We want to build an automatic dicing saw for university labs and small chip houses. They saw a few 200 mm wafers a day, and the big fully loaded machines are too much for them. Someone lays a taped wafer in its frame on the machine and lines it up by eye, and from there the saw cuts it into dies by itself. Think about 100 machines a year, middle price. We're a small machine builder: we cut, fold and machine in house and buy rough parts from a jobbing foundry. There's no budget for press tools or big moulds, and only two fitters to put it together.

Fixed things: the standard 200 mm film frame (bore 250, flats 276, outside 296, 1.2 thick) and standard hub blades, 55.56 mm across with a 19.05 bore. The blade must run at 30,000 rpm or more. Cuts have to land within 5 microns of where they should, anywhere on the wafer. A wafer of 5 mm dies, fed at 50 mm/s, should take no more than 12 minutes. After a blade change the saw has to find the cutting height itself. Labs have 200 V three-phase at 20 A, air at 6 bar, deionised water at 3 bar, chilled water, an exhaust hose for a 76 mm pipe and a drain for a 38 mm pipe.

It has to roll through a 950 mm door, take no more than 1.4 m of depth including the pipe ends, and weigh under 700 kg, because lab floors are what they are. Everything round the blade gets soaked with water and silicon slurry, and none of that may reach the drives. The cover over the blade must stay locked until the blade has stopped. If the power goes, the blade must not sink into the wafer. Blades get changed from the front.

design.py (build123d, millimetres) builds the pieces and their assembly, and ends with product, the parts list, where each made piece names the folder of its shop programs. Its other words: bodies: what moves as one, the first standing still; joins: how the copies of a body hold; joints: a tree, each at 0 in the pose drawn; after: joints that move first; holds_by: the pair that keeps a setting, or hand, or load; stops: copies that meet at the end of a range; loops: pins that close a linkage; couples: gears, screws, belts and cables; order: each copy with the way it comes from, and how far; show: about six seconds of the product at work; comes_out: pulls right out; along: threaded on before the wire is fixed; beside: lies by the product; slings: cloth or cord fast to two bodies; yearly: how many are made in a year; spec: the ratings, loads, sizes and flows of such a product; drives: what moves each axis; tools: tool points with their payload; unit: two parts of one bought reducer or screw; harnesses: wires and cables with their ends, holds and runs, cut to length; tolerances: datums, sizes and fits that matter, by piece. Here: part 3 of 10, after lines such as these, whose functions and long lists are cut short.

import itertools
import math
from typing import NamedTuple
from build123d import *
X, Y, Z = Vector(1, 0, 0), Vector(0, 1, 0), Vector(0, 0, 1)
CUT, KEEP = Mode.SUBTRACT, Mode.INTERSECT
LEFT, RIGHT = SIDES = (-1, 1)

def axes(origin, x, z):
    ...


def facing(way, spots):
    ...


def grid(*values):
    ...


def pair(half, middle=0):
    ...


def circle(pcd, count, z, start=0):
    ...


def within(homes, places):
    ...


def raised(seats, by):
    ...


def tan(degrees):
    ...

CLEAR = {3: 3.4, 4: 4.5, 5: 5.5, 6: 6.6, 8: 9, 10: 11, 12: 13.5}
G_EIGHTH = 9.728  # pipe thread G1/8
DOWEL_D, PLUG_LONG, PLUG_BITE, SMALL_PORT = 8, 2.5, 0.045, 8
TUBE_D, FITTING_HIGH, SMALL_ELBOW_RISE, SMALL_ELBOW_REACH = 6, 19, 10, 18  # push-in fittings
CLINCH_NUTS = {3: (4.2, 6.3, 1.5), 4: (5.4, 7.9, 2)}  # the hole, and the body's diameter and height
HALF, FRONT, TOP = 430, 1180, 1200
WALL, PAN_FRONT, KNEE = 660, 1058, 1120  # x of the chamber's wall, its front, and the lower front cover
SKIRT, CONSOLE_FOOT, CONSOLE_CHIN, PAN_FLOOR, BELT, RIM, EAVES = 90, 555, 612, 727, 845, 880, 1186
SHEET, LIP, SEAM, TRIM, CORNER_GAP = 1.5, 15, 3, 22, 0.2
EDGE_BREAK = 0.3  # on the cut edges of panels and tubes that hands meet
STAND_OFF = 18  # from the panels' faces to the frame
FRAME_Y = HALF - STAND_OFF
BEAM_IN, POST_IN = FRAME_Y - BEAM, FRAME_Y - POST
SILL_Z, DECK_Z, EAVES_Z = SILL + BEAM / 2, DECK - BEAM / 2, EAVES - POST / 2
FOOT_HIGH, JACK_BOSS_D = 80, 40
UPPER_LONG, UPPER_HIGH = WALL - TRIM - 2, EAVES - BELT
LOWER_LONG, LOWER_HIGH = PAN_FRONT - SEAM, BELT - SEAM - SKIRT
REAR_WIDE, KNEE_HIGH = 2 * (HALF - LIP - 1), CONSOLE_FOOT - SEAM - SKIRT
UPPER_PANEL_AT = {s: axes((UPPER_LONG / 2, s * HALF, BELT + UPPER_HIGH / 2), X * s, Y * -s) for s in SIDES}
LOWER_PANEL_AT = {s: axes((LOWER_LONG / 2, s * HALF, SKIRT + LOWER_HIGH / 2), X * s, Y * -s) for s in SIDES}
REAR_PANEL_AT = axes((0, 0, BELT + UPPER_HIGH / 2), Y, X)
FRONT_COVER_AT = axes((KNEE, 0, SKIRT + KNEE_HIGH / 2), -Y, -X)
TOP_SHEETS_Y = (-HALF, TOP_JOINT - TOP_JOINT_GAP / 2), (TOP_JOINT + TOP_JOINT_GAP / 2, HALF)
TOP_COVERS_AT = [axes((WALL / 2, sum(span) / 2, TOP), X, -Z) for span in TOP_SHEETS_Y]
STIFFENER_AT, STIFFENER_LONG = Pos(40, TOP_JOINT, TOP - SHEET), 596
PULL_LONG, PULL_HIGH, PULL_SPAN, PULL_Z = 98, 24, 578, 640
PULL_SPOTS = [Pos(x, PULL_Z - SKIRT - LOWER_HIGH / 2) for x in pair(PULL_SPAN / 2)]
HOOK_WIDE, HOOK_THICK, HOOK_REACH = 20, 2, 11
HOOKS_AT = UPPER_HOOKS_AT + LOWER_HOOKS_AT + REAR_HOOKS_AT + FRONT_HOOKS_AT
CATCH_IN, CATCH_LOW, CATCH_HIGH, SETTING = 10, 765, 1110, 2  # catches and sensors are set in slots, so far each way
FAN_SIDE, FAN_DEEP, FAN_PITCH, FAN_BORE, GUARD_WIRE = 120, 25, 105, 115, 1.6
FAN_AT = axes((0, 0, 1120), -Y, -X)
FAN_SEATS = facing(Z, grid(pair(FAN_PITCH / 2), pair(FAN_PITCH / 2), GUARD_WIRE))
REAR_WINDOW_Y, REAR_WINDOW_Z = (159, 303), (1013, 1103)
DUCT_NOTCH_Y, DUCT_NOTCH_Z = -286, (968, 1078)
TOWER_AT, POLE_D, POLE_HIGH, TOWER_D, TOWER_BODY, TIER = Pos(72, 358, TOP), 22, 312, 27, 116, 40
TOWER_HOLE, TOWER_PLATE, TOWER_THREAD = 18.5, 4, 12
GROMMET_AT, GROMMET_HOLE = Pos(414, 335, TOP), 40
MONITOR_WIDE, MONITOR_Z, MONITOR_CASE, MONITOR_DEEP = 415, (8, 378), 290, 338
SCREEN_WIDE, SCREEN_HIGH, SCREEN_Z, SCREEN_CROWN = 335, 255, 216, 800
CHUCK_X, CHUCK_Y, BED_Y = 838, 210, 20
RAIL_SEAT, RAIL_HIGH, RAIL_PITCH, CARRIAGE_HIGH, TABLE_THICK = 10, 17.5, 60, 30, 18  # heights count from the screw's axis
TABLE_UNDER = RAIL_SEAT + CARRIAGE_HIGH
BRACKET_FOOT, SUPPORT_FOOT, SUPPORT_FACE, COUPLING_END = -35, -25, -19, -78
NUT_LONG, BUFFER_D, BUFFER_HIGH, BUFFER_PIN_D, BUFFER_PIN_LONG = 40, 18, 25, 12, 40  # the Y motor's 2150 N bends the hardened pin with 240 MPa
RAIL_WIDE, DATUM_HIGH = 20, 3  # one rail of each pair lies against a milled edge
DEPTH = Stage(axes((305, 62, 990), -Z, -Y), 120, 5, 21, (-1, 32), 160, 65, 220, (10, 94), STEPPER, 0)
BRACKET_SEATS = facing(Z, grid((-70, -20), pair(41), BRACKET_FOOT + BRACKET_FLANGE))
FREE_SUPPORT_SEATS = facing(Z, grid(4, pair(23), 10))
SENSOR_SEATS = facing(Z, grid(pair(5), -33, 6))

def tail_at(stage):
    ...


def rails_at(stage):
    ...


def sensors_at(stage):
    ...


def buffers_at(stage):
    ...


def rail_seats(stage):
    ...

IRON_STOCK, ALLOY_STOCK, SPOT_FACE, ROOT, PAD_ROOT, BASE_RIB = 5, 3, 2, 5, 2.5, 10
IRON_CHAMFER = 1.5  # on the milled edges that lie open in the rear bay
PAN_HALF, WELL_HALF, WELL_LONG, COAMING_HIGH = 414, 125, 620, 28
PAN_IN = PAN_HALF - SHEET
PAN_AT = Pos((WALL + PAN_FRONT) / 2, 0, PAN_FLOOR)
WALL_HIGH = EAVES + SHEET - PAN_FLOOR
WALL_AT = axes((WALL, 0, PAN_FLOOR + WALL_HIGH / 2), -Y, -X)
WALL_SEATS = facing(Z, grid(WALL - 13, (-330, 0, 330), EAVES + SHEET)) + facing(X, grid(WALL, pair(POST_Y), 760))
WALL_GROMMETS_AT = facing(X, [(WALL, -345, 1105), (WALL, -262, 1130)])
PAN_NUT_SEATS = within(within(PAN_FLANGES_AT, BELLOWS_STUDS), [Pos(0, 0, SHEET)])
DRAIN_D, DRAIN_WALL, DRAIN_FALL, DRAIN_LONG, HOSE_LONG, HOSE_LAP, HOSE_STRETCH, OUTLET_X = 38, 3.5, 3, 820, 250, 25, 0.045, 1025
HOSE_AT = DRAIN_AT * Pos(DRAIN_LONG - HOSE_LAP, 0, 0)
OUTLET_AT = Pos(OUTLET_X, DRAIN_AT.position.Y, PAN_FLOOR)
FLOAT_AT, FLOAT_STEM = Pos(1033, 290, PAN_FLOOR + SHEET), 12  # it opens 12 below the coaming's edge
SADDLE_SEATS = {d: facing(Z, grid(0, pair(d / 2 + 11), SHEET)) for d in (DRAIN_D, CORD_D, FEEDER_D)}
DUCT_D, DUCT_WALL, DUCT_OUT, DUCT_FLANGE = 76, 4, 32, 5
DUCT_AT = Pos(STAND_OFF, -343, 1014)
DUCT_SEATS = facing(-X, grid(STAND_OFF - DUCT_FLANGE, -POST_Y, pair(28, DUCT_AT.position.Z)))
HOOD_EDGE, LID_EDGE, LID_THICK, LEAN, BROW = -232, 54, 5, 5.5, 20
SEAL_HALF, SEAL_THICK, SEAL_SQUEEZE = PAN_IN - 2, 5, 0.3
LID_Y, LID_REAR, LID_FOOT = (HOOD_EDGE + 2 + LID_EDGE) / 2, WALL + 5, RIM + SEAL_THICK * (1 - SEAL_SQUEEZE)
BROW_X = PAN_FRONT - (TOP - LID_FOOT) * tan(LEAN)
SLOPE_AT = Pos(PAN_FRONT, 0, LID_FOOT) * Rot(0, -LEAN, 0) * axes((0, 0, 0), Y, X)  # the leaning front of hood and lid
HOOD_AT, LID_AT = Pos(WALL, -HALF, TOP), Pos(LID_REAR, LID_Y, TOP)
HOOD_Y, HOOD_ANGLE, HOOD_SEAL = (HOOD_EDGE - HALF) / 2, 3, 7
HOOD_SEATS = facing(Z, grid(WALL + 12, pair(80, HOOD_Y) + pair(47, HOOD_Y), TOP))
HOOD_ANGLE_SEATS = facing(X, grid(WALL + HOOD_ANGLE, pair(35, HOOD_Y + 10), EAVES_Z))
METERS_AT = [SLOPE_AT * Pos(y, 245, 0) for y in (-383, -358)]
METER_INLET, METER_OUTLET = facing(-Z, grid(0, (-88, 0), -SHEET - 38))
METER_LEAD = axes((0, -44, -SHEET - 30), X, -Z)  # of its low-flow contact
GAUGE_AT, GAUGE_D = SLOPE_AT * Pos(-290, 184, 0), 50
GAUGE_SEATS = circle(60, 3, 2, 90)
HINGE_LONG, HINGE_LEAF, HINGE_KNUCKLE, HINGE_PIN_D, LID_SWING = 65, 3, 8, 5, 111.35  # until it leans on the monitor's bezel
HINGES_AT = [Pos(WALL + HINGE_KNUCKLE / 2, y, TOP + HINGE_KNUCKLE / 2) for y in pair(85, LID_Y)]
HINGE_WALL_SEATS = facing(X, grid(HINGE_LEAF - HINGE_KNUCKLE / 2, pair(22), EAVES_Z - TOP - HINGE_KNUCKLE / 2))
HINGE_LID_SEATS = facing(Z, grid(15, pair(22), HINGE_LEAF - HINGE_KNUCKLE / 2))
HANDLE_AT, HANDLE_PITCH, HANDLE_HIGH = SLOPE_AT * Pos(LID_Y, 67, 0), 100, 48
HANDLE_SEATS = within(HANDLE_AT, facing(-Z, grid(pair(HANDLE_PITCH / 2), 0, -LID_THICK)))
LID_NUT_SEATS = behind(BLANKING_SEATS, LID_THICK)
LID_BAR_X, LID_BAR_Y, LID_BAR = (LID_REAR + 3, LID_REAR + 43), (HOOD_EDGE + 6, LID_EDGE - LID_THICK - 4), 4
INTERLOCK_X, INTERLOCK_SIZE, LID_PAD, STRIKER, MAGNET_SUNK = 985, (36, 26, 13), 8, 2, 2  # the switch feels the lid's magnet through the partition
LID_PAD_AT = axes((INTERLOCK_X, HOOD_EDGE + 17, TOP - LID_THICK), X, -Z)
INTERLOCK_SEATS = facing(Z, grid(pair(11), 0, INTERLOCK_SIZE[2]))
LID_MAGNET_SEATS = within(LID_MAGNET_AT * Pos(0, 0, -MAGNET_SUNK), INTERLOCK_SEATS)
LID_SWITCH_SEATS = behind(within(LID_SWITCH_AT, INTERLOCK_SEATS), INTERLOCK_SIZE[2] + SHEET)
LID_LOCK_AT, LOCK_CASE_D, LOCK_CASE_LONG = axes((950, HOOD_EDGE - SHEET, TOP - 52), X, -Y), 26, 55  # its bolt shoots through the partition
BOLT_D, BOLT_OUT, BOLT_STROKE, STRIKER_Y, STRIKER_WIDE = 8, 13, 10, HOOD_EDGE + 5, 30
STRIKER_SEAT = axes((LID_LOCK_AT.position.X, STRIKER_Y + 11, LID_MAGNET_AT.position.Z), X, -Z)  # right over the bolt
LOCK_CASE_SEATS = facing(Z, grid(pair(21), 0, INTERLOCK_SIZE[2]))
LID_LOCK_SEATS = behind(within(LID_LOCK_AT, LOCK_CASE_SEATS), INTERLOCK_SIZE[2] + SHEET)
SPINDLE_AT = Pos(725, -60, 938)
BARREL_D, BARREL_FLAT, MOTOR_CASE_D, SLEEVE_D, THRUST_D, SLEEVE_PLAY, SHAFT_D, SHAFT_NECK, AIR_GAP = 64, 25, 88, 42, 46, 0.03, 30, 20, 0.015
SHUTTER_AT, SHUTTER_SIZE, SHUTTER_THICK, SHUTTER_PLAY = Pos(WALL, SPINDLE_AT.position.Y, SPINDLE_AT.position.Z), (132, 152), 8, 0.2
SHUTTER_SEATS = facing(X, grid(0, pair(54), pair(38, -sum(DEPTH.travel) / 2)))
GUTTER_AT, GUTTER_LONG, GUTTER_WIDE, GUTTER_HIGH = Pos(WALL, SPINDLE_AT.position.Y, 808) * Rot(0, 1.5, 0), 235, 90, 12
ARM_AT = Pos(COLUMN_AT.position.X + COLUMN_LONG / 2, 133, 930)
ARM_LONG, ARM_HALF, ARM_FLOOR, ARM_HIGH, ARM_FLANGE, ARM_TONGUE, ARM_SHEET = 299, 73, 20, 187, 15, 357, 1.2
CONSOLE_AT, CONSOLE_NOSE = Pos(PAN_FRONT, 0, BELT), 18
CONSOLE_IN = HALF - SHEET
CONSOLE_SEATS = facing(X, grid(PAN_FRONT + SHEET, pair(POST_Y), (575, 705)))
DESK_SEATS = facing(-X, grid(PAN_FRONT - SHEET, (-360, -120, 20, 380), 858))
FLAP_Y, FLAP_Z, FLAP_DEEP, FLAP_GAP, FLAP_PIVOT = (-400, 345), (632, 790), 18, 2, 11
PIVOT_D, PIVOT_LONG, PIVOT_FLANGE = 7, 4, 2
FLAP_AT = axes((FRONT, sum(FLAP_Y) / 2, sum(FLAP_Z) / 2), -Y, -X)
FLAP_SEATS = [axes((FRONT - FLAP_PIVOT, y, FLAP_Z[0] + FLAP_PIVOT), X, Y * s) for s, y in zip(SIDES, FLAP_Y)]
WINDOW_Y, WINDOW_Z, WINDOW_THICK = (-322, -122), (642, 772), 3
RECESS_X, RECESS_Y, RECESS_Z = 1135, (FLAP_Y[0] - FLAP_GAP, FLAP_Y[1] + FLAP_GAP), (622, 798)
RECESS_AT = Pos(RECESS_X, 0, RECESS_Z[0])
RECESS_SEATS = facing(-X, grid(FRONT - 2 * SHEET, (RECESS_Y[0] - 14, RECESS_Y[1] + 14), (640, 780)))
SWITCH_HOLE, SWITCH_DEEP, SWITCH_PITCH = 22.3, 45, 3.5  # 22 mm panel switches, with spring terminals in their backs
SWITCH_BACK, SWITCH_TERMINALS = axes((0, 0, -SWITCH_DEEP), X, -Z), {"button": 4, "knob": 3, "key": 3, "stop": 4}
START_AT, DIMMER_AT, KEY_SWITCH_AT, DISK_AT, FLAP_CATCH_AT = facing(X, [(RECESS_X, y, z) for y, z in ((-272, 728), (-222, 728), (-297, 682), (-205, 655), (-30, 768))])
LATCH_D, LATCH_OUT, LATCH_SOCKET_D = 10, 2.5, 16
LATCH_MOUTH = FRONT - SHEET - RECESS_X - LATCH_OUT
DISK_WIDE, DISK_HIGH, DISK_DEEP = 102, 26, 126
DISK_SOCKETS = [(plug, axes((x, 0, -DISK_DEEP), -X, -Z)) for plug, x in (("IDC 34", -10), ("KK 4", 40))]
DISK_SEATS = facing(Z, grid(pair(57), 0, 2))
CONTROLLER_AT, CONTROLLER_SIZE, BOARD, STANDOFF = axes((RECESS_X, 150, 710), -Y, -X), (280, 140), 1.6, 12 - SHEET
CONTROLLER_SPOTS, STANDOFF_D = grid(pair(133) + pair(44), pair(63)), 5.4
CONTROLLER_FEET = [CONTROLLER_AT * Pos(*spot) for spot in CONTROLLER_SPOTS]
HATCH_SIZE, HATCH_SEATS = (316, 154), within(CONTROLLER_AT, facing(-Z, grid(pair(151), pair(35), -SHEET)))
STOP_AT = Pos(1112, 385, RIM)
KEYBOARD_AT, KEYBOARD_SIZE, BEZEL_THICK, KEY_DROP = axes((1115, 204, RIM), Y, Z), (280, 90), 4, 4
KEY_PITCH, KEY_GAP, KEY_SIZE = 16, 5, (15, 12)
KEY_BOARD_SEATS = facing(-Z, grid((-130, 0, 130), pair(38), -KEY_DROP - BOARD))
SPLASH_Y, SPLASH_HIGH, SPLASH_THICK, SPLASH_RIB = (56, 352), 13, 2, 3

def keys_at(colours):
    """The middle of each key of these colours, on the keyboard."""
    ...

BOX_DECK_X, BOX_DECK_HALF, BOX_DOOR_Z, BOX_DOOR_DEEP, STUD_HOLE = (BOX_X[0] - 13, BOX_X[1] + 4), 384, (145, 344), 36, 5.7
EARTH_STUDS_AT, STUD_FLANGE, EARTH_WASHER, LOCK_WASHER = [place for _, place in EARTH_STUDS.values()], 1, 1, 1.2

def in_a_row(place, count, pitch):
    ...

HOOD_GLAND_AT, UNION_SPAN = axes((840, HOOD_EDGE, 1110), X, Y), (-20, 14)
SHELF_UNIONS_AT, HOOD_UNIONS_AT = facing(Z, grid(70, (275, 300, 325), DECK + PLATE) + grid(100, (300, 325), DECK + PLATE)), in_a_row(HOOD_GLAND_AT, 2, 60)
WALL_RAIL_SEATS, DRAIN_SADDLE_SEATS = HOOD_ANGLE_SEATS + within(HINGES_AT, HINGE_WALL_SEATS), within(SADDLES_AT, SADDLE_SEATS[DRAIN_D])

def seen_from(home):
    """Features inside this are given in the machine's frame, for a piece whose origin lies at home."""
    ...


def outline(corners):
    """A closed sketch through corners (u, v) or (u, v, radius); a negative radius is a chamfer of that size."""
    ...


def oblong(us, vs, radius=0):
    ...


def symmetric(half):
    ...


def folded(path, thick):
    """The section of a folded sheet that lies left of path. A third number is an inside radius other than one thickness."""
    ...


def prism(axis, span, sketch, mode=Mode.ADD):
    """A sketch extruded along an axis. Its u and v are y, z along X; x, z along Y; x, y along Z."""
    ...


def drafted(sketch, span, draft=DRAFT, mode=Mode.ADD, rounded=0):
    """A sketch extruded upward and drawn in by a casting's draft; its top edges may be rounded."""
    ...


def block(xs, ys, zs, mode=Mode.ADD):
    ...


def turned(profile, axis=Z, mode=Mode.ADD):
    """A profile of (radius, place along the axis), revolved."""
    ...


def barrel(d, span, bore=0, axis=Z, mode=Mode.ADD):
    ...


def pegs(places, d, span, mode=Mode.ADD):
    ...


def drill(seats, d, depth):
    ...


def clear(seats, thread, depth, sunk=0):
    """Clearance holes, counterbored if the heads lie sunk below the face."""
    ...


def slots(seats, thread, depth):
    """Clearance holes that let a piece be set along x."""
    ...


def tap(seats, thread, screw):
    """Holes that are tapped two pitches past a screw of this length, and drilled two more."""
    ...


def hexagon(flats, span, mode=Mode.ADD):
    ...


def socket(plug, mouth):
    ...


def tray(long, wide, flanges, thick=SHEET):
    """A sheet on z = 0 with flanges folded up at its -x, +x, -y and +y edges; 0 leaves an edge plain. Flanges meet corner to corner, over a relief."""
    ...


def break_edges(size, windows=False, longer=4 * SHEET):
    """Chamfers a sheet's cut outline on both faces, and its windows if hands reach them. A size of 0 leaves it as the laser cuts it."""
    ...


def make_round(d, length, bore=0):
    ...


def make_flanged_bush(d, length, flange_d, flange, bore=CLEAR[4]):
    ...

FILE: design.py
def make_foot_pad():
    with BuildPart() as pad:
        turned([(0, 0), (50, 0, 2), (50, 24, 3), (44, 26), (42, 46, 16), (10, 46), (10, FOOT_HIGH - 1), (0, FOOT_HIGH - 1)])
    return pad.part


def make_foot_nut():
    with BuildPart() as nut:
        barrel(42, (0, 26))
        with PolarLocations(0, 3, 35):
            prism(Z, (0, 16), oblong((0, 46), pair(9), 4))
        Hole(20 / 2)
    return nut.part


def make_panel_hook():
    with BuildPart() as hook:
        prism(Y, pair(HOOK_WIDE / 2), folded([(0, 40), (0, -HOOK_THICK, 1), (HOOK_REACH, -HOOK_THICK), (HOOK_REACH, 6)], HOOK_THICK))
    return hook.part


def make_panel_catch():
    reach = CATCH_IN + STAND_OFF - SHEET
    with BuildPart() as catch:
        prism(Z, (0, SHEET), oblong((-8, reach - 6), pair(36), 3))
        block((-2, reach - 2), pair(25), (SHEET, 14))
        for pole in (2.5, 4.5), (11, 13):
            block((reach - 2, reach), pair(23), pole)
        slots(facing(Z, grid(0, pair(31), SHEET)), 3, SHEET)
    return catch.part


# ---------------------------------------------------------------- Panels

def hook_slots():
    with Locations(*HOOKS_AT):
        block((HOOK_REACH - 2 * HOOK_THICK, HOOK_REACH + 1.5), pair(HOOK_WIDE / 2 + 0.5), (0, SHEET), CUT)


def make_upper_side_panel(edge=EDGE_BREAK):
    with BuildPart() as panel:
        tray(UPPER_LONG, UPPER_HIGH, [LIP] * 4)
        with seen_from(UPPER_PANEL_AT[LEFT]):
            hook_slots()
        break_edges(edge)
    return panel.part


def make_lower_side_panel(edge=EDGE_BREAK):
    with BuildPart() as panel:
        tray(LOWER_LONG, LOWER_HIGH, [LIP] * 4)
        with Locations(*PULL_SPOTS):
            block(pair(PULL_LONG / 2 - 2), pair(PULL_HIGH / 2 - 2), (0, SHEET), CUT)
        with seen_from(LOWER_PANEL_AT[LEFT]):
            hook_slots()
        break_edges(edge)
    return panel.part


def make_flush_pull():
    neck = PULL_LONG / 2 - 2.1
    with BuildPart() as pull:
        prism(Z, (-1.5, 0), oblong(pair(PULL_LONG / 2), pair(PULL_HIGH / 2), 2))
        block(pair(neck), pair(PULL_HIGH / 2 - 2.1), (0, 14))
        prism(Y, pair(5), symmetric([(neck + 0.6, SHEET + 0.1), (neck, 7)]))  # barbs
        prism(Z, (-1.5, 12.5), oblong(pair(neck - 1.5), pair(PULL_HIGH / 2 - 3.6), 2), CUT)
    return pull.part


def make_rear_panel(edge=EDGE_BREAK):
    with BuildPart() as panel:
        tray(REAR_WIDE, UPPER_HIGH, [LIP] * 4)
        with seen_from(REAR_PANEL_AT):
            hook_slots()
            block((0, SHEET), REAR_WINDOW_Y, REAR_WINDOW_Z, CUT)
            prism(X, (0, LIP), oblong((-HALF - 30, DUCT_NOTCH_Y), DUCT_NOTCH_Z, 28), CUT)
            drill([FAN_AT], FAN_BORE, SHEET)
            clear(within(FAN_AT, FAN_SEATS), 4, 5)
        break_edges(edge, windows=True)
    return panel.part


def make_front_cover(edge=EDGE_BREAK):
    with BuildPart() as cover:
        tray(2 * HALF, KNEE_HIGH, [KNEE - PAN_FRONT - SEAM] * 4)
        with seen_from(FRONT_COVER_AT):
            hook_slots()
        break_edges(edge)
    return cover.part


def top_sheet(k):
    flange, (left, right) = TOP - EAVES - SEAM, TOP_SHEETS_Y[k]
    tray(WALL, right - left, [flange, flange, flange * k, flange * (1 - k)])


def make_left_top_cover(edge=EDGE_BREAK):
    with BuildPart() as cover:
        top_sheet(0)
        break_edges(edge)
    return cover.part


def make_right_top_cover(edge=EDGE_BREAK):
    with BuildPart() as cover:
        top_sheet(1)
        with seen_from(TOP_COVERS_AT[1]):
            drill([TOWER_AT], TOWER_HOLE, SHEET)
            drill([GROMMET_AT], GROMMET_HOLE, SHEET)
        break_edges(edge)
    return cover.part


def make_tower_plate():  # it takes a knock on the tower out to the cover's flanges
    with BuildPart() as plate:
        prism(Z, (-SHEET - TOWER_PLATE, -SHEET), oblong((-64, 46), (-60, 64), 5))
        barrel(TOWER_HOLE, (-SHEET - TOWER_PLATE, 0), mode=CUT)
    return plate.part


def make_top_cover_boss():
    return make_round(20, TOP - SHEET - EAVES, 5)


def make_top_cover_stiffener():
    deep = EAVES - STIFFENER_AT.position.Z
    with BuildPart() as stiffener:
        prism(X, (0, STIFFENER_LONG), folded([(45, 0), (30, 0), (30, deep + SHEET), (-30, deep + SHEET), (-30, 0), (-45, 0)], SHEET))
    return stiffener.part


def make_grommet():
    r = GROMMET_HOLE / 2
    with BuildPart() as grommet:
        turned([(r - 3, 2, 1), (r + 3, 2, 1), (r + 3, 0), (r, 0), (r, -SHEET), (r + 3, -SHEET), (r + 3, -SHEET - 2, 1), (r - 3, -SHEET - 2, 1)])
    return grommet.part


def make_fan_frame():
    with BuildPart() as fan:
        prism(Z, (-FAN_DEEP, 0), oblong(pair(FAN_SIDE / 2), pair(FAN_SIDE / 2), 7))
        barrel(FAN_BORE, (-FAN_DEEP, 0), mode=CUT)
        barrel(42, (-3.4, 0))
        barrel(8, (-15, -3.4))
        with PolarLocations(0, 4, 20):
            block((20, FAN_BORE / 2 + 1), pair(2), (-3.4, 0))
        drill(FAN_SEATS, 4.3, 30)
    return fan.part


def make_fan_rotor():
    with BuildPart() as rotor:
        with Locations(*(place * Rot(35, 0, 0) for place in circle(70, 7, -14))):
            Box(38, 26, 1.2)
        barrel(42, (-FAN_DEEP + 1, -4))
        barrel(8.1, (-15, -4), mode=CUT)
    return rotor.part


def make_fan_guard():
    corner, rise = FAN_PITCH / math.sqrt(2), 4
    with BuildPart() as guard:
        with PolarLocations(0, 4, 45):
            prism(Y, pair(1.2), folded([(8, rise), (corner - 13, rise), (corner - 8, 0), (corner - 3, 0)], GUARD_WIRE))
        with Locations(*FAN_SEATS):
            barrel(8, (-GUARD_WIRE, 0), CLEAR[4])
        with Locations((0, 0, rise + GUARD_WIRE + 0.3)):
            for k in range(8):
                Torus(11 + 6.5 * k, GUARD_WIRE / 2)
    return guard.part


def make_tower_pole():
    top = POLE_HIGH + TOWER_BODY
    with BuildPart() as pole:
        turned([(6, -TOWER_THREAD), (9, -TOWER_THREAD), (9, 0), (POLE_D / 2, 0), (POLE_D / 2, POLE_HIGH - 4), (17, POLE_HIGH - 4), (17, POLE_HIGH, 1.5),
                (TOWER_D / 2, POLE_HIGH), (TOWER_D / 2, top), (6, top)])
    return pole.part


# ---------------------------------------------------------------- Monitor (origin under the middle of its back)

MONITOR_GRIPS = [axes((175, s * MONITOR_WIDE / 2, 318), X, Y * s) for s in SIDES]
MONITOR_SCREWS = facing(-X, grid(0, (-135, 0, 135), (17, 370)) + grid(0, pair(199), (17, 215, 345)) + grid(0, 20, 17))
MONITOR_JACKS, MONITOR_BUSH = Pos(0, 66, 52), axes((-10, 154, 38), Y, -X)
FASCIA_HALF, FASCIA_TOP = 64, 52
SCREEN = oblong(pair(SCREEN_WIDE / 2), pair(SCREEN_HIGH / 2, SCREEN_Z), 22)


def make_monitor_case():
    with BuildPart() as case:
        prism(X, (0, MONITOR_CASE), oblong(pair(MONITOR_WIDE / 2), MONITOR_Z, 3))
        chamfer(case.edges().group_by(Axis.X)[-1], 0.8)
        with Locations((0, 0, SCREEN_Z)):  # cup over the tube's neck
            turned([(0, 0), (68, 0), (44, -28, 4), (0, -28)], X)
        with Locations(*MONITOR_GRIPS):
            prism(Z, (0, 2), oblong(pair(51), pair(19), 7))
            prism(Z, (-18, 2), oblong(pair(44), pair(12.5), 4), CUT)
            with GridLocations(7, 1, 11, 1):  # the grips are vents too
                block(pair(1.5), pair(10), (-22, -18), CUT)
        drill(facing(-X, grid(0, (68, 100), 89) + grid(0, (-68, -53), 35)), 6, 8)  # trimmers
        pegs([MONITOR_BUSH], 14, (-10, 0))
        pegs(facing(Z, grid((35, MONITOR_CASE - 25), pair(170), 0)), 24, (0, MONITOR_Z[0]))
        with Locations(axes((0, 0, 330), Y, X)), GridLocations(18, 7.5, 20, 8):  # vents, slots for rows of holes
            Box(15, 3, 6, mode=CUT)
    return case.part


def make_monitor_bezel():
    half, (low, high) = MONITOR_WIDE / 2, MONITOR_Z
    with BuildPart() as bezel:
        with BuildSketch(Plane.XY.offset(low)):
            with BuildLine():
                Polyline((MONITOR_DEEP, 4 - half), (MONITOR_CASE, -half), (MONITOR_CASE, half), (MONITOR_DEEP, half - 4))
                ThreePointArc((MONITOR_DEEP, half - 4), (MONITOR_DEEP + 14, 0), (MONITOR_DEEP, 4 - half))
            make_face()
        extrude(amount=high - low)
        prism(X, (MONITOR_CASE, MONITOR_DEEP + 20), SCREEN, CUT)
        for x, flare, radius in (MONITOR_DEEP - 26, 2, 22), (MONITOR_DEEP + 16, 34, 4):
            with BuildSketch(Plane.YZ.offset(x)):
                with Locations((0, SCREEN_Z)):
                    RectangleRounded(SCREEN_WIDE + 1.4 * flare, SCREEN_HIGH + 0.8 * flare, radius)
        loft(ruled=True, mode=CUT)
        prism(Y, pair(half), outline([(MONITOR_DEEP - 8, low), (MONITOR_DEEP + 20, low), (MONITOR_DEEP + 20, low + 22)]), CUT)  # chin
        block((MONITOR_DEEP + 7, MONITOR_DEEP + 20), pair(56), (low, 38), CUT)  # recess for brightness and contrast
        pegs(facing(-Z, grid(MONITOR_DEEP + 2, (-39, -13, 13, 39), 35)), 20, (-3, 0))  # their thumb wheels
        with GridLocations(1, 2 * FASCIA_HALF, 1, 2):  # seams round the controls
            block((MONITOR_DEEP + 10, MONITOR_DEEP + 20), pair(0.5), (low, FASCIA_TOP), CUT)
        block((MONITOR_DEEP + 10, MONITOR_DEEP + 20), pair(FASCIA_HALF), (FASCIA_TOP - 1, FASCIA_TOP), CUT)
        for s in SIDES:  # the band beside them falls back toward the corners
            prism(Z, (low, FASCIA_TOP), outline([(MONITOR_DEEP + 13, s * 85), (MONITOR_DEEP - 4, s * (half - 12)), (MONITOR_DEEP + 13, s * (half - 12))]), CUT)
        prism(X, (MONITOR_DEEP, MONITOR_DEEP + 10), oblong((125, 155), (34, 45), 3))  # power button
        pegs(facing(X, [(MONITOR_DEEP, 140, 48.5)]), 3, (0, 6))  # its lamp
    return bezel.part


def make_monitor_tube():
    with BuildPart() as tube:
        prism(X, (MONITOR_CASE, MONITOR_DEEP + 20), SCREEN)
        with Locations((MONITOR_DEEP + 6 - SCREEN_CROWN, 0, SCREEN_Z)):
            Sphere(SCREEN_CROWN, rotation=(0, 0, 180), mode=KEEP)
    return tube.part


def make_monitor_sockets():
    with BuildPart() as plate:
        block((-1, 0), pair(44), pair(17))
        jacks = facing(-X, grid(-15, (4, 32), 0))  # BNC
        pegs(jacks, 9.6, (-14, 0))
        pegs(jacks, 14, (-14, -11))
        drill(jacks, 8, 8)
        for z in pair(8):
            block((-5, -1), (-36, -26), pair(2.5, z))
    return plate.part


def make_monitor_screw_head():
    with BuildPart() as head:
        turned([(0, 0), (3.5, 0), (3.5, 2.2, 1.8), (0, 2.2)])
        with PolarLocations(0, 2, angular_range=180):
            block(pair(1.8), pair(0.4), (1, 3), CUT)
    return head.part


# ---------------------------------------------------------------- Wet chamber

def make_chamber_wall(edge=EDGE_BREAK):
    spindle, arm = SPINDLE_AT.position, ARM_AT.position
    with BuildPart() as wall:
        tray(2 * HALF, WALL_HIGH, (TRIM, TRIM, 0, TRIM))
        with seen_from(WALL_AT):
            for s in SIDES:
                block((WALL - TRIM, WALL), (s * PAN_HALF, s * HALF), (PAN_FLOOR, BELT), CUT)
            drill(WALL_GROMMETS_AT, GROMMET_HOLE, SHEET)
            drill(within(SHUTTER_AT, SHUTTER_SEATS), CLINCH_NUTS[4][0], SHEET)
            skin, room = (WALL - SHEET, WALL), BARREL_D / 2 + 2
            prism(X, skin, oblong(pair(room, spindle.Y), (spindle.Z - DEPTH.travel[1] - room, spindle.Z - DEPTH.travel[0] + room), room), CUT)
            block(skin, pair(GUTTER_WIDE / 2, spindle.Y), (GUTTER_AT.position.Z, GUTTER_AT.position.Z + GUTTER_HIGH + 0.1), CUT)
            block(skin, pair(ARM_HALF + 4.5, arm.Y), (arm.Z - 10, arm.Z + ARM_HIGH + 4), CUT)
            pegs(facing(X, [(0, DUCT_AT.position.Y, DUCT_AT.position.Z)]), DUCT_D + 0.5, skin, CUT)
            clear(WALL_SEATS + WALL_RAIL_SEATS, 4, 5)
        break_edges(edge, windows=True)
        with seen_from(WALL_AT):
            for s in SIDES:  # the corners under the top cover
                block((WALL - TRIM, WALL), (s * (POST_IN - 1), s * HALF), (EAVES - SHEET, TOP), CUT)
    return wall.part


def make_drain_pan():  # its corners and their reliefs are welded tight
    deep = RIM - PAN_FLOOR
    with BuildPart() as pan:
        tray(PAN_FRONT - WALL, 2 * PAN_HALF, (0, deep, deep - SHEET, deep - SHEET))
        with seen_from(PAN_AT):
            prism(Z, pair(SHEET, PAN_FLOOR), oblong(pair(WELL_HALF - 5, CHUCK_X), pair(WELL_LONG / 2 - 5), 5), CUT)
            pegs([OUTLET_AT], DRAIN_D - 2 * SHEET, (0, SHEET), CUT)
            clear(PAN_NUT_SEATS + DESK_SEATS, 4, SHEET)
            clear([FLOAT_AT], 8, SHEET)
    return pan.part


def make_pan_rim(edge=EDGE_BREAK):
    with BuildPart() as rim:
        prism(X, pair((PAN_FRONT - WALL) / 2), folded([(0, BELT - RIM), (0, 0), (PAN_IN - HALF, 0)], SHEET))
        break_edges(edge)
    return rim.part


def make_pan_coaming():
    with BuildPart() as coaming:
        prism(Z, (0, COAMING_HIGH), folded([(WELL_HALF, -WELL_LONG / 2), (WELL_HALF, WELL_LONG / 2), (SHEET - WELL_HALF, WELL_LONG / 2)], SHEET))
    return coaming.part

def make_pan_seal():
    """Sponge rubber over the pan's front edge; lid and hood sink into it."""
    with BuildPart() as seal:
        prism(Y, pair(SEAL_HALF), outline([(0, 0), (SHEET, 0), (SHEET, SEAL_THICK, 1), (-10, SEAL_THICK, 2), (-10, -8, 2), (0, -8)]))
    return seal.part


def make_drain_elbow():
    spigot = (HOSE_AT * Pos(HOSE_LONG - HOSE_LAP, 0, 0)).position - OUTLET_AT.position
    with BuildPart() as elbow:
        with BuildLine():
            FilletPolyline((0, 0, 0), (0, 0, spigot.Z - spigot.X * tan(DRAIN_FALL)), spigot, radius=DRAIN_D)
        with BuildSketch():
            Circle(DRAIN_D / 2)
            Circle(DRAIN_D / 2 - SHEET, mode=CUT)
        sweep()
    return elbow.part


def make_drain_strainer():
    with BuildPart() as strainer:
        turned([(16.6, -5), (17.2, -5), (17.2, 0), (21, 0), (21, 0.6), (16, 0.6), (14, 20, 3), (0, 20), (0, 19.4), (13.4, 19.4, 2.4), (15.4, 0), (16.6, 0)])
        with PolarLocations(0, 18):
            block((12, 17), pair(1.2), (0.6, 16), CUT)
    return strainer.part


def make_float_switch():
    with BuildPart() as switch:
        turned([(0, -FLOAT_STEM), (4, -FLOAT_STEM), (4, 5), (10, 5, 1.5), (10, 19, 1.5), (3, 19), (3, 25), (5, 25), (5, 26), (0, 26)])
        hexagon(14, (0, 4))
    return switch.part


def make_drain_hose():
    r, pitch = DRAIN_D / 2, 8
    ribs = [corner for x in range(HOSE_LAP, HOSE_LONG - HOSE_LAP, pitch) for corner in ((r + 2, x + 1), (r + 5, x + 2.5), (r + 5, x + 5.5), (r + 2, x + 7))]
    with BuildPart() as hose:
        turned([(r - HOSE_STRETCH, HOSE_LONG), (r - HOSE_STRETCH, 0), (r + 2, 0), *ribs, (r + 2, HOSE_LONG)], X)
    return hose.part


def make_hose_clip():
    r = DRAIN_D / 2 + 2
    with BuildPart() as clip:
        barrel(2 * r + 1.6, pair(5), 2 * r, X)
        pegs([Pos(0, r + 4.8, 0)], 9, (-14, 10))
    return clip.part


def make_saddle(d, bead=0):
    """For a cable it has a bead across its crown, which its screws press into the jacket."""
    r = d / 2
    with BuildPart() as saddle:
        prism(X, pair(8), folded([(-r - 19, 0), (-r, 0), (-r, d, r), (r, d, r), (r, 0), (r + 19, 0)], SHEET))
        if bead:
            reach = math.sqrt(bead * (d - bead)) + SHEET / 3
            prism(X, pair(1.5), symmetric([(reach, d - bead), (reach / 2, d + SHEET / 3)]))
        clear(SADDLE_SEATS[d], 4, SHEET)
    return saddle.part


def make_drain_pipe():
    return make_round(DRAIN_D, DRAIN_LONG, DRAIN_D - 2 * DRAIN_WALL)


def make_exhaust_duct():
    return make_round(DUCT_D, DUCT_OUT + WALL + 10, DUCT_D - 2 * DUCT_WALL)


DUCT_PLATE, DUCT_SOCKET = oblong((-FRAME_Y - DUCT_AT.position.Y, 44), pair(44), 3), DUCT_D + 0.1


def make_duct_flange():
    with BuildPart() as flange:
        prism(X, (-DUCT_FLANGE, 0), DUCT_PLATE)
        barrel(DUCT_SOCKET, (-DUCT_FLANGE, 0), axis=X, mode=CUT)
        with seen_from(DUCT_AT):
            clear(DUCT_SEATS, 4, DUCT_FLANGE)
    return flange.part


def brow(rear, thick):
    """Front and top of hood and lid."""
    return folded([(PAN_FRONT, LID_FOOT), (BROW_X, TOP, BROW - thick), (rear, TOP)], thick)


def make_hood(edge=EDGE_BREAK):
    with BuildPart() as hood, seen_from(HOOD_AT):
        prism(Y, (SHEET - HALF, HOOD_EDGE), brow(WALL + 1, SHEET))
        with Locations(SLOPE_AT):  # beside the seal's end it goes on down to the rim
            block((SHEET - HALF, -SEAL_HALF - 0.5), (-3, 0), (-SHEET, 0))
        with Locations(*METERS_AT):
            prism(Z, pair(SHEET), oblong(pair(10), (-95, -14), 2), CUT)
        drill(METERS_AT, 12.5, SHEET)
        drill([GAUGE_AT], GAUGE_D + 1, SHEET)
        drill(within(GAUGE_AT, GAUGE_SEATS), CLINCH_NUTS[3][0], 6)
        clear(HOOD_SEATS, 3, SHEET)
        break_edges(edge, windows=True)
    return hood.part


def make_hood_side(edge=EDGE_BREAK):
    with BuildPart() as side, seen_from(HOOD_AT):
        prism(Y, (-HALF, SHEET - HALF), outline([(WALL + 1, RIM), (PAN_FRONT, RIM), (PAN_FRONT, LID_FOOT), (BROW_X, TOP, BROW), (WALL + 1, TOP)]))
        break_edges(edge)
    return side.part


def make_hood_apron():
    """It leads what the blade throws on the hood's side past the rim, and down into the pan."""
    with BuildPart() as apron, seen_from(HOOD_AT):
        prism(X, (WALL + HOOD_SEAL + 1, PAN_FRONT - 13), folded([(SHEET - HALF, RIM + 45), (SHEET - HALF, RIM + 28), (4 - PAN_IN, RIM + 8), (4 - PAN_IN, RIM - 12)], SHEET))
    return apron.part


def make_hood_seal():
    """A sponge strip along the foot and the rear edge of the hood's side, as rim and wall squeeze it."""
    front, top = PAN_FRONT - 2, TOP - SHEET
    with BuildPart() as seal, seen_from(HOOD_AT):
        prism(Y, (SHEET - HALF, SHEET - HALF + 6), outline([(WALL, RIM), (front, RIM), (front, RIM + HOOD_SEAL), (WALL + HOOD_SEAL, RIM + HOOD_SEAL), (WALL + HOOD_SEAL, top), (WALL, top)]))
    return seal.part


def make_hood_partition():
    low, inset = 1000, SHEET / math.cos(math.radians(LEAN))
    front = [(PAN_FRONT - inset - (z - LID_FOOT) * tan(LEAN), z) for z in (low, TOP - SHEET)]
    with BuildPart() as partition, seen_from(HOOD_AT):
        prism(Y, (HOOD_EDGE - SHEET, HOOD_EDGE), outline([(WALL + 1, low), front[0], (*front[1], BROW - SHEET), (WALL + 1, TOP - SHEET)]))
        drill([*HOOD_UNIONS_AT, HOOD_GLAND_AT], 12.5, SHEET)
        clear(LID_SWITCH_SEATS + LID_LOCK_SEATS, 4, SHEET)
        drill([LID_LOCK_AT], BOLT_D + 1, SHEET)
    return partition.part


def make_hood_angle():
    with BuildPart() as angle, seen_from(HOOD_AT):
        prism(Y, pair(90, HOOD_Y), folded([(WALL + 22, TOP - SHEET), (WALL, TOP - SHEET), (WALL, EAVES_Z - 10)], HOOD_ANGLE))
        tap(HOOD_SEATS, 3, 6)
        clear(HOOD_ANGLE_SEATS, 4, HOOD_ANGLE)
    return angle.part


def make_flow_meter():
    with BuildPart() as meter:
        block(pair(12), (-100, 12), (-SHEET - 24, -SHEET))
        barrel(12, (-SHEET, 10))
        barrel(4, (10, 28))
        pegs([axes((0, -92, -SHEET - 2), X, Y)], 9, (0, 75))  # sight tube
        with Locations(*grid(7.5, list(range(-85, -20, 10)), -SHEET)):  # ticks
            Box(4, 0.6, 0.6, mode=CUT)
        pegs(facing(-Z, grid(0, (-88, 0), -SHEET - 24)), 12, (0, 14))
        with Locations(METER_LEAD):
            block(pair(5), pair(14), (-6, 0))
        drill([METER_INLET], 8, 12)
        drill([METER_OUTLET], TUBE_D, 12)
    return meter.part


def make_knob(d, high, bore, deep):
    with BuildPart() as knob:
        turned([(bore / 2, 0), (d / 2, 0), (d / 2, high, 1.5), (0, high), (0, deep), (bore / 2, deep)])
    return knob.part


def make_gauge_case(d, flanged):
    with BuildPart() as case:
        turned([(0, -22), (d / 2, -22, 2), (d / 2, 8, 1), (d / 2 - 3, 8), (d / 2 - 3, 1), (0, 1)])
        barrel(G_EIGHTH, (-34, -22))
        if flanged:
            barrel(d + 19, (0, 2), d)
            clear(GAUGE_SEATS, 3, 2)
    return case.part


def make_gauge_connector():
    with BuildPart() as connector:
        hexagon(14, (0, 11))
        barrel(11, (11, 26))
        barrel(G_EIGHTH, (0, 8), mode=CUT)
        barrel(TUBE_D, (8, 26), mode=CUT)
    return connector.part


def make_gauge_dial(d):
    with BuildPart() as dial:
        barrel(d - 6, (1, 3))
        with PolarLocations(d / 2 - 7, 11, -45, 270, endpoint=True):
            block(pair(2), pair(0.4), (2.6, 3), CUT)
        barrel(4, (3, 5))
        with Locations(Rot(0, 0, -45)):
            prism(Z, (4, 4.6), outline([(-6, -1.2), (d / 2 - 8, -0.3), (d / 2 - 8, 0.3), (-6, 1.2)]))
    return dial.part


def make_lid():
    with BuildPart() as lid, seen_from(LID_AT):
        prism(Y, (HOOD_EDGE + 2, LID_EDGE - LID_THICK), brow(LID_REAR, LID_THICK))
        clear(LID_NUT_SEATS + HANDLE_SEATS + raised(within(HINGES_AT, HINGE_LID_SEATS), -HINGE_LEAF), 4, LID_THICK)
    return lid.part


def make_lid_side():
    low = RIM + 33  # the chuck passes under it
    with BuildPart() as side, seen_from(LID_AT):
        prism(Y, (LID_EDGE - LID_THICK, LID_EDGE), outline([(LID_REAR, low), (PAN_FRONT - 34, low, 10), (PAN_FRONT - LID_THICK, LID_FOOT), (PAN_FRONT, LID_FOOT), (BROW_X, TOP, BROW), (LID_REAR, TOP)]))
    return side.part


def make_lid_pad():
    long, wide, _ = INTERLOCK_SIZE
    with BuildPart() as pad:
        prism(Z, (0, LID_PAD), oblong((STRIKER_SEAT.position.X - STRIKER_WIDE / 2 - INTERLOCK_X, long / 2), pair(wide / 2), 2))
        with seen_from(LID_PAD_AT):
            tap(LID_MAGNET_SEATS, 4, 20)
            tap([STRIKER_SEAT], 4, STRIKER + LID_PAD)
    return pad.part


def make_interlock_case(sunk=0):
    long, wide, thick = INTERLOCK_SIZE
    with BuildPart() as case:
        prism(Z, (0, thick), oblong(pair(long / 2), pair(wide / 2), 2))
        chamfer(case.edges().group_by(Axis.Z)[-1], 0.8)
        clear(raised(INTERLOCK_SEATS, -sunk), 4, thick, sunk)
    return case.part


def make_lid_lock_case():
    with BuildPart() as case:
        prism(Z, (0, INTERLOCK_SIZE[2]), oblong(pair(28), pair(LOCK_CASE_D / 2 + 1), 3))
        turned([(0, 0), (LOCK_CASE_D / 2, 0), (LOCK_CASE_D / 2, LOCK_CASE_LONG, 2), (0, LOCK_CASE_LONG)])
        barrel(BOLT_D + 0.1, (0, 20), mode=CUT)
        barrel(BOLT_D + 4.1, (20, 35 + BOLT_STROKE), mode=CUT)
        clear(LOCK_CASE_SEATS, 4, INTERLOCK_SIZE[2])
    return case.part


def make_lid_lock_bolt():
    with BuildPart() as bolt:
        turned([(0, -BOLT_OUT), (BOLT_D / 2, -BOLT_OUT, -1.5), (BOLT_D / 2, 20), (BOLT_D / 2 + 2, 20), (BOLT_D / 2 + 2, 35), (0, 35)])
    return bolt.part


def make_lid_striker():
    (x, _, z), top, inner = LID_LOCK_AT.position, TOP - LID_THICK - LID_PAD, LID_PAD_AT.position.Y + INTERLOCK_SIZE[1] / 2
    with BuildPart() as striker, seen_from(LID_AT):
        prism(X, pair(STRIKER_WIDE / 2, x), folded([(inner, top), (STRIKER_Y, top), (STRIKER_Y, z - 13)], STRIKER))
        block((x, INTERLOCK_X + INTERLOCK_SIZE[0] / 2), (STRIKER_Y + 2 * STRIKER, inner), (top - STRIKER, top))
        drill([LID_LOCK_AT], BOLT_D + 3, BOLT_OUT)
        clear([*LID_MAGNET_SEATS, STRIKER_SEAT], 4, 20)
    return striker.part


def make_lid_bar():
    """The hinges' screws go into it, and it spreads their friction torque over the lid's whole width: 6 MPa, clear of the holes."""
    with BuildPart() as bar, seen_from(LID_AT):
        prism(Z, (TOP - LID_THICK - LID_BAR, TOP - LID_THICK), oblong(LID_BAR_X, LID_BAR_Y, 3))
        drill(within(HINGES_AT, HINGE_LID_SEATS), 4, HINGE_LEAF + LID_THICK + LID_BAR)
    return bar.part


def make_lid_handle():
    half = HANDLE_PITCH / 2 + 5
    with BuildPart() as handle:
        prism(Y, pair(8), folded([(half, 0), (half, HANDLE_HIGH, 14), (-half, HANDLE_HIGH, 14), (-half, 0)], 10))
        fillet([edge for edge in handle.edges() if abs(edge.center().Y) > 7 and edge.center().Z > 1], 4)
        with seen_from(HANDLE_AT):
            tap(HANDLE_SEATS, 4, 16)
    return handle.part


HINGE_PIN = axes((0, 0, 0), X, Y)


def make_hinge_wall_leaf():
    r = HINGE_KNUCKLE / 2
    with BuildPart() as leaf:
        block((-r, HINGE_LEAF - r), pair(HINGE_LONG / 2), (-41, 0))
        pegs([HINGE_PIN], HINGE_KNUCKLE, pair(HINGE_LONG / 2))
        block(pair(r), pair(20.1), pair(r + 1), CUT)
        pegs([HINGE_PIN], HINGE_PIN_D, pair(HINGE_LONG / 2))
        clear(HINGE_WALL_SEATS, 4, HINGE_LEAF)
    return leaf.part


def make_hinge_lid_leaf():
    r = HINGE_KNUCKLE / 2
    with BuildPart() as leaf:
        block((r + 0.5, 24), pair(HINGE_LONG / 2), (-r, HINGE_LEAF - r))
        block((0, r + 0.5), pair(20), (-r, HINGE_LEAF - r))
        pegs([HINGE_PIN], HINGE_KNUCKLE, pair(20))
        pegs([HINGE_PIN], HINGE_PIN_D + 0.04, pair(20), CUT)
        clear(HINGE_LID_SEATS, 4, HINGE_LEAF)
    return leaf.part


# ---------------------------------------------------------------- Console

def make_console_shell(edge=EDGE_BREAK):
    with BuildPart() as shell, seen_from(CONSOLE_AT):
        prism(Y, pair(CONSOLE_IN), folded([(PAN_FRONT, CONSOLE_FOOT), (KNEE, CONSOLE_FOOT), (FRONT, CONSOLE_CHIN), (FRONT, BELT), (FRONT - LIP, BELT)], SHEET))
        block((FRONT - SHEET, FRONT), RECESS_Y, (FLAP_Z[0] - FLAP_GAP, FLAP_Z[1] + FLAP_GAP), CUT)
        break_edges(edge, windows=True)
    return shell.part


def make_console_end(side, edge=EDGE_BREAK):
    bend = 2 * SHEET
    with BuildPart() as end, seen_from(CONSOLE_AT):
        prism(Y, (side * CONSOLE_IN, side * HALF), outline([(PAN_FRONT + bend, CONSOLE_FOOT), (KNEE, CONSOLE_FOOT, bend), (FRONT, CONSOLE_CHIN, bend), (FRONT, BELT, bend), (PAN_FRONT + bend, BELT)]))
        prism(Z, (CONSOLE_FOOT + 5, BELT), folded([(PAN_FRONT + bend, side * HALF), (PAN_FRONT, side * HALF), (PAN_FRONT, side * POST_IN)][::side], SHEET))
        clear(CONSOLE_SEATS, 5, SHEET)
        break_edges(edge)
    return end.part


def make_console_top(edge=EDGE_BREAK):
    with BuildPart() as top, seen_from(CONSOLE_AT):
        prism(Y, pair(CONSOLE_IN), folded([(FRONT, BELT), (FRONT, RIM, CONSOLE_NOSE - SHEET), (PAN_FRONT, RIM), (PAN_FRONT, BELT)], SHEET))
        drill(DESK_SEATS, CLINCH_NUTS[4][0], 5)
        drill([STOP_AT], SWITCH_HOLE, SHEET)
        with Locations(KEYBOARD_AT):
            prism(Z, pair(SHEET), oblong(*(pair(size / 2 - 3) for size in KEYBOARD_SIZE), 4), CUT)
        break_edges(edge)
    return top.part


def make_console_top_end():
    with BuildPart() as end:
        prism(Y, pair(SHEET / 2), outline([(0, 0), (FRONT - PAN_FRONT, 0), (FRONT - PAN_FRONT, RIM - BELT, CONSOLE_NOSE), (0, RIM - BELT, 2 * SHEET)]))
    return end.part


def make_weld_stud(d, length):
    with BuildPart() as stud:
        turned([(0, 0), (d / 2 + 0.75, 0), (d / 2 + 0.75, STUD_FLANGE), (d / 2, STUD_FLANGE), (d / 2, length), (0, length)])
    return stud.part


def make_control_recess():
    (left, right), ear = RECESS_Y, FRONT - SHEET
    with BuildPart() as recess, seen_from(RECESS_AT):
        prism(Z, RECESS_Z, folded([(ear, left - 23), (ear, left), (RECESS_X, left), (RECESS_X, right), (ear, right), (ear, right + 23)], SHEET))
        drill(RECESS_SEATS, STUD_HOLE, SHEET)
        drill([FLAP_CATCH_AT], LATCH_SOCKET_D + 0.1, SHEET)
        pegs(FLAP_SEATS, PIVOT_D + 0.3, (0, PIVOT_LONG), CUT)
        drill([START_AT, DIMMER_AT, KEY_SWITCH_AT], SWITCH_HOLE, SHEET)
        with Locations(DISK_AT):
            block(pair(DISK_WIDE / 2 + 0.3), pair(DISK_HIGH / 2 + 0.3), pair(SHEET), CUT)
        drill(within(DISK_AT, DISK_SEATS), CLINCH_NUTS[3][0], 6)
        drill(HATCH_SEATS, CLINCH_NUTS[3][0], 6)
        with Locations(CONTROLLER_AT):
            prism(Z, pair(SHEET), oblong(*(pair(size / 2 + 3) for size in CONTROLLER_SIZE), 3), CUT)
    return recess.part


def make_controller_hatch():
    """It carries the board on its back, and tips forward onto the open flap, which lays plugs and fuse bare."""
    with BuildPart() as hatch:
        prism(Z, (-SHEET, 0), oblong(*(pair(size / 2) for size in HATCH_SIZE), 4))
        with seen_from(CONTROLLER_AT):
            drill(CONTROLLER_FEET, STANDOFF_D, SHEET)
            clear(HATCH_SEATS, 3, SHEET)
    return hatch.part


def make_flap(edge=EDGE_BREAK):
    with BuildPart() as flap:
        tray(FLAP_Y[1] - FLAP_Y[0], FLAP_Z[1] - FLAP_Z[0], [FLAP_DEEP] * 4)
        with seen_from(FLAP_AT):
            block((FRONT - SHEET, FRONT), WINDOW_Y, WINDOW_Z, CUT)
            drill(FLAP_SEATS, CLINCH_NUTS[4][0], SHEET)
        break_edges(edge, windows=True)
    return flap.part


def make_flap_window():
    with BuildPart() as window:
        prism(X, (-WINDOW_THICK, 0), oblong(*(pair((high - low) / 2 + 6) for low, high in (WINDOW_Y, WINDOW_Z)), 3))
    return window.part


def make_flap_pivot():
    return make_flanged_bush(PIVOT_D, PIVOT_LONG, 10, PIVOT_FLANGE)


def make_latch_socket():
    return make_round(LATCH_SOCKET_D, SHEET + LATCH_MOUTH, LATCH_D)


def make_flap_catch():
    """A push on the flap lets the plunger out, which opens it to a finger's width."""
    with BuildPart() as catch:
        barrel(LATCH_D - 0.2, (-40, 0))
        pegs([Pos(0, 0, -z) for z in (3, 6, 9)], LATCH_D + 2 * PLUG_BITE, pair(0.75))
        barrel(12.5, (0, 0.6))
        barrel(6.5, (0, LATCH_OUT))
    return catch.part


def switch_body(kind, collar):
    barrel(29.5, (0, collar))
    barrel(22, (-14, 0))
    block(pair(7.5), pair(7.5), (-SWITCH_DEEP, -14))
    drill(in_a_row(SWITCH_BACK, SWITCH_TERMINALS[kind], SWITCH_PITCH), 2, 8)


def make_panel_switch(kind):
    with BuildPart() as switch:
        switch_body(kind, 6)
        turned([(0, 6), (11.5, 6), (11.5, 13, 1.5), (0, 13)])
        if kind == "knob":
            prism(Z, (13, 24), oblong(pair(11), pair(3), 2))
        if kind == "key":
            prism(X, pair(1), symmetric([(4, 13), (4, 18), (11, 20, 2), (11, 38, 8)]))
    return switch.part


def make_stop_body():
    with BuildPart() as body:
        switch_body("stop", 14)
    return body.part


def make_stop_head():
    with BuildPart() as head:
        turned([(0, 14), (20, 14, 1), (20, 24, 4), (0, 26)])
    return head.part


def make_disk_drive():
    with BuildPart() as drive:
        block(pair(DISK_WIDE / 2), pair(DISK_HIGH / 2), (-DISK_DEEP, 4))
        block(pair(62), pair(DISK_HIGH / 2), (0, 2))
        block(pair(46), (2, 6), (-90, 4), CUT)
        block((26, 40), (-9, -4), (4, 7))
        clear(DISK_SEATS, 3, 2)
        for plug, mouth in DISK_SOCKETS:
            socket(plug, mouth)
    return drive.part


def make_controller_board():
    with BuildPart() as board:
        prism(Z, (0, BOARD), oblong(*(pair(size / 2) for size in CONTROLLER_SIZE), 2))
        with Locations(*CONTROLLER_SPOTS):
            Hole(3.2 / 2)
    return board.part


def make_keyboard_bezel():
    wide, high = KEY_SIZE
    with BuildPart() as bezel:
        prism(Z, (0, BEZEL_THICK), oblong(*(pair(size / 2) for size in KEYBOARD_SIZE), 6))
        fillet(bezel.edges().group_by(Axis.Z)[-1], 1.5)
        pegs(KEY_BOARD_SEATS, 6.5, (-KEY_DROP - BOARD, -BOARD))
        drill(KEY_BOARD_SEATS, 2.3, 8)
        for colours, long in ("gbyr", wide), ("E", wide + KEY_PITCH):
            with Locations(*keys_at(colours)):
                block(pair(long / 2 + 0.6), pair(high / 2 + 0.6), (0, BEZEL_THICK), CUT)
    return bezel.part


def make_key_board():
    with BuildPart() as board:
        prism(Z, (0, BOARD), oblong(*(pair(size / 2 - 3.5) for size in KEYBOARD_SIZE), 4))
        with Locations(*(tuple(seat.position)[:2] for seat in KEY_BOARD_SEATS)):
            Hole(3.2 / 2)
    return board.part


def make_key(units):
    with BuildPart() as key:
        block(pair(5), pair(5), (0, KEY_DROP))
        block(pair((KEY_SIZE[0] + (units - 1) * KEY_PITCH) / 2), pair(KEY_SIZE[1] / 2), (KEY_DROP, KEY_DROP + BEZEL_THICK + 2.5))
        chamfer(key.edges().group_by(Axis.Z)[-1], 0.7)
    return key.part


def make_splash_cover():
    front, top = FRONT + 0.5 + SPLASH_THICK, RIM + SPLASH_HIGH
    with BuildPart() as cover, seen_from(CONSOLE_AT):
        prism(Y, SPLASH_Y, folded([(front, BELT - 2), (front, top, 22), (PAN_FRONT + 3, top, 4), (PAN_FRONT + 3, RIM)], SPLASH_THICK))
    return cover.part


def make_splash_cover_rib():
    with BuildPart() as rib:
        block((12, 100), pair(SPLASH_RIB / 2), (0, SPLASH_HIGH - SPLASH_THICK))
    return rib.part


# ---------------------------------------------------------------- Castings

# Each is drawn as it is cast, and then machined: a name that ends in _FACES lists the way a milled face looks, and the room that is cleared over it.

def stage_holes(stage):
    """The holes for an axis's rails, screw supports, buffers and sensors, in the machine's frame."""
    tap(within(rails_at(stage), rail_seats(stage)), 5, 20)
    tap(within(stage.at, BRACKET_SEATS), 6, 25)
    tap(within(tail_at(stage), FREE_SUPPORT_SEATS), 6, 45)
    drill(buffers_at(stage), BUFFER_PIN_D, BUFFER_PIN_LONG + 2)
    tap(within(sensors_at(stage), SENSOR_SEATS), 3, 12)


def cast_pad(sketch, floor, top, draft=3):
    """A pad on a casting, filleted where it stands."""
    drafted(sketch, (floor - 1, top), draft)
    fillet(edges(Select.NEW), PAD_ROOT)


def stage_pads(stage, floor):
    with Locations(stage.at):
        cast_pad(oblong((stage.motor.face - 4, stage.thread + 26), pair(52), 8), floor, BRACKET_FOOT + IRON_STOCK)
        cast_pad(oblong((stage.thread - 8, stage.thread + 18), pair(34), 6), BRACKET_FOOT + IRON_STOCK, SUPPORT_FOOT + IRON_STOCK)


def stage_faces(stage):
    """The seats of an axis's rails and screw supports, in the machine's frame."""
    rails, half = pair(stage.rail_long / 2 + 40, stage.rail_middle), stage.gauge / 2
    rooms = [(rails, pair(half + 45), RAIL_SEAT + DATUM_HIGH), (rails, (-half - RAIL_WIDE / 2, half + 45), RAIL_SEAT),
             ((stage.motor.face - 25, stage.thread - 6), pair(56), BRACKET_FOOT), ((stage.thread - 30, stage.thread + 40), pair(56), SUPPORT_FOOT)]
    corners = [[(stage.at * Pos(*corner)).position for corner in zip(xs, ys, (z, TABLE_UNDER))] for xs, ys, z in rooms]
    return [(Z, *(sorted(span) for span in zip(*ends))) for ends in corners]


def mill(faces):
    for _, xs, ys, zs in faces:
        block(xs, ys, zs, CUT)


def bevel(spot, side, face, xs, ys):
    """A milled chamfer on the edge through a spot, where a casting's side meets its top or sole: its plane, and the room that it lies in."""
    return Plane(Vector(spot) - side * IRON_CHAMFER, z_dir=side + face), xs, ys, pair(IRON_STOCK, spot[2])


def mill_bevels(bevels):
    for plane, *room in bevels:
        with BuildPart(mode=Mode.PRIVATE) as chip:
            block(*room)
            split(bisect_by=plane)
        add(chip.part, mode=CUT)
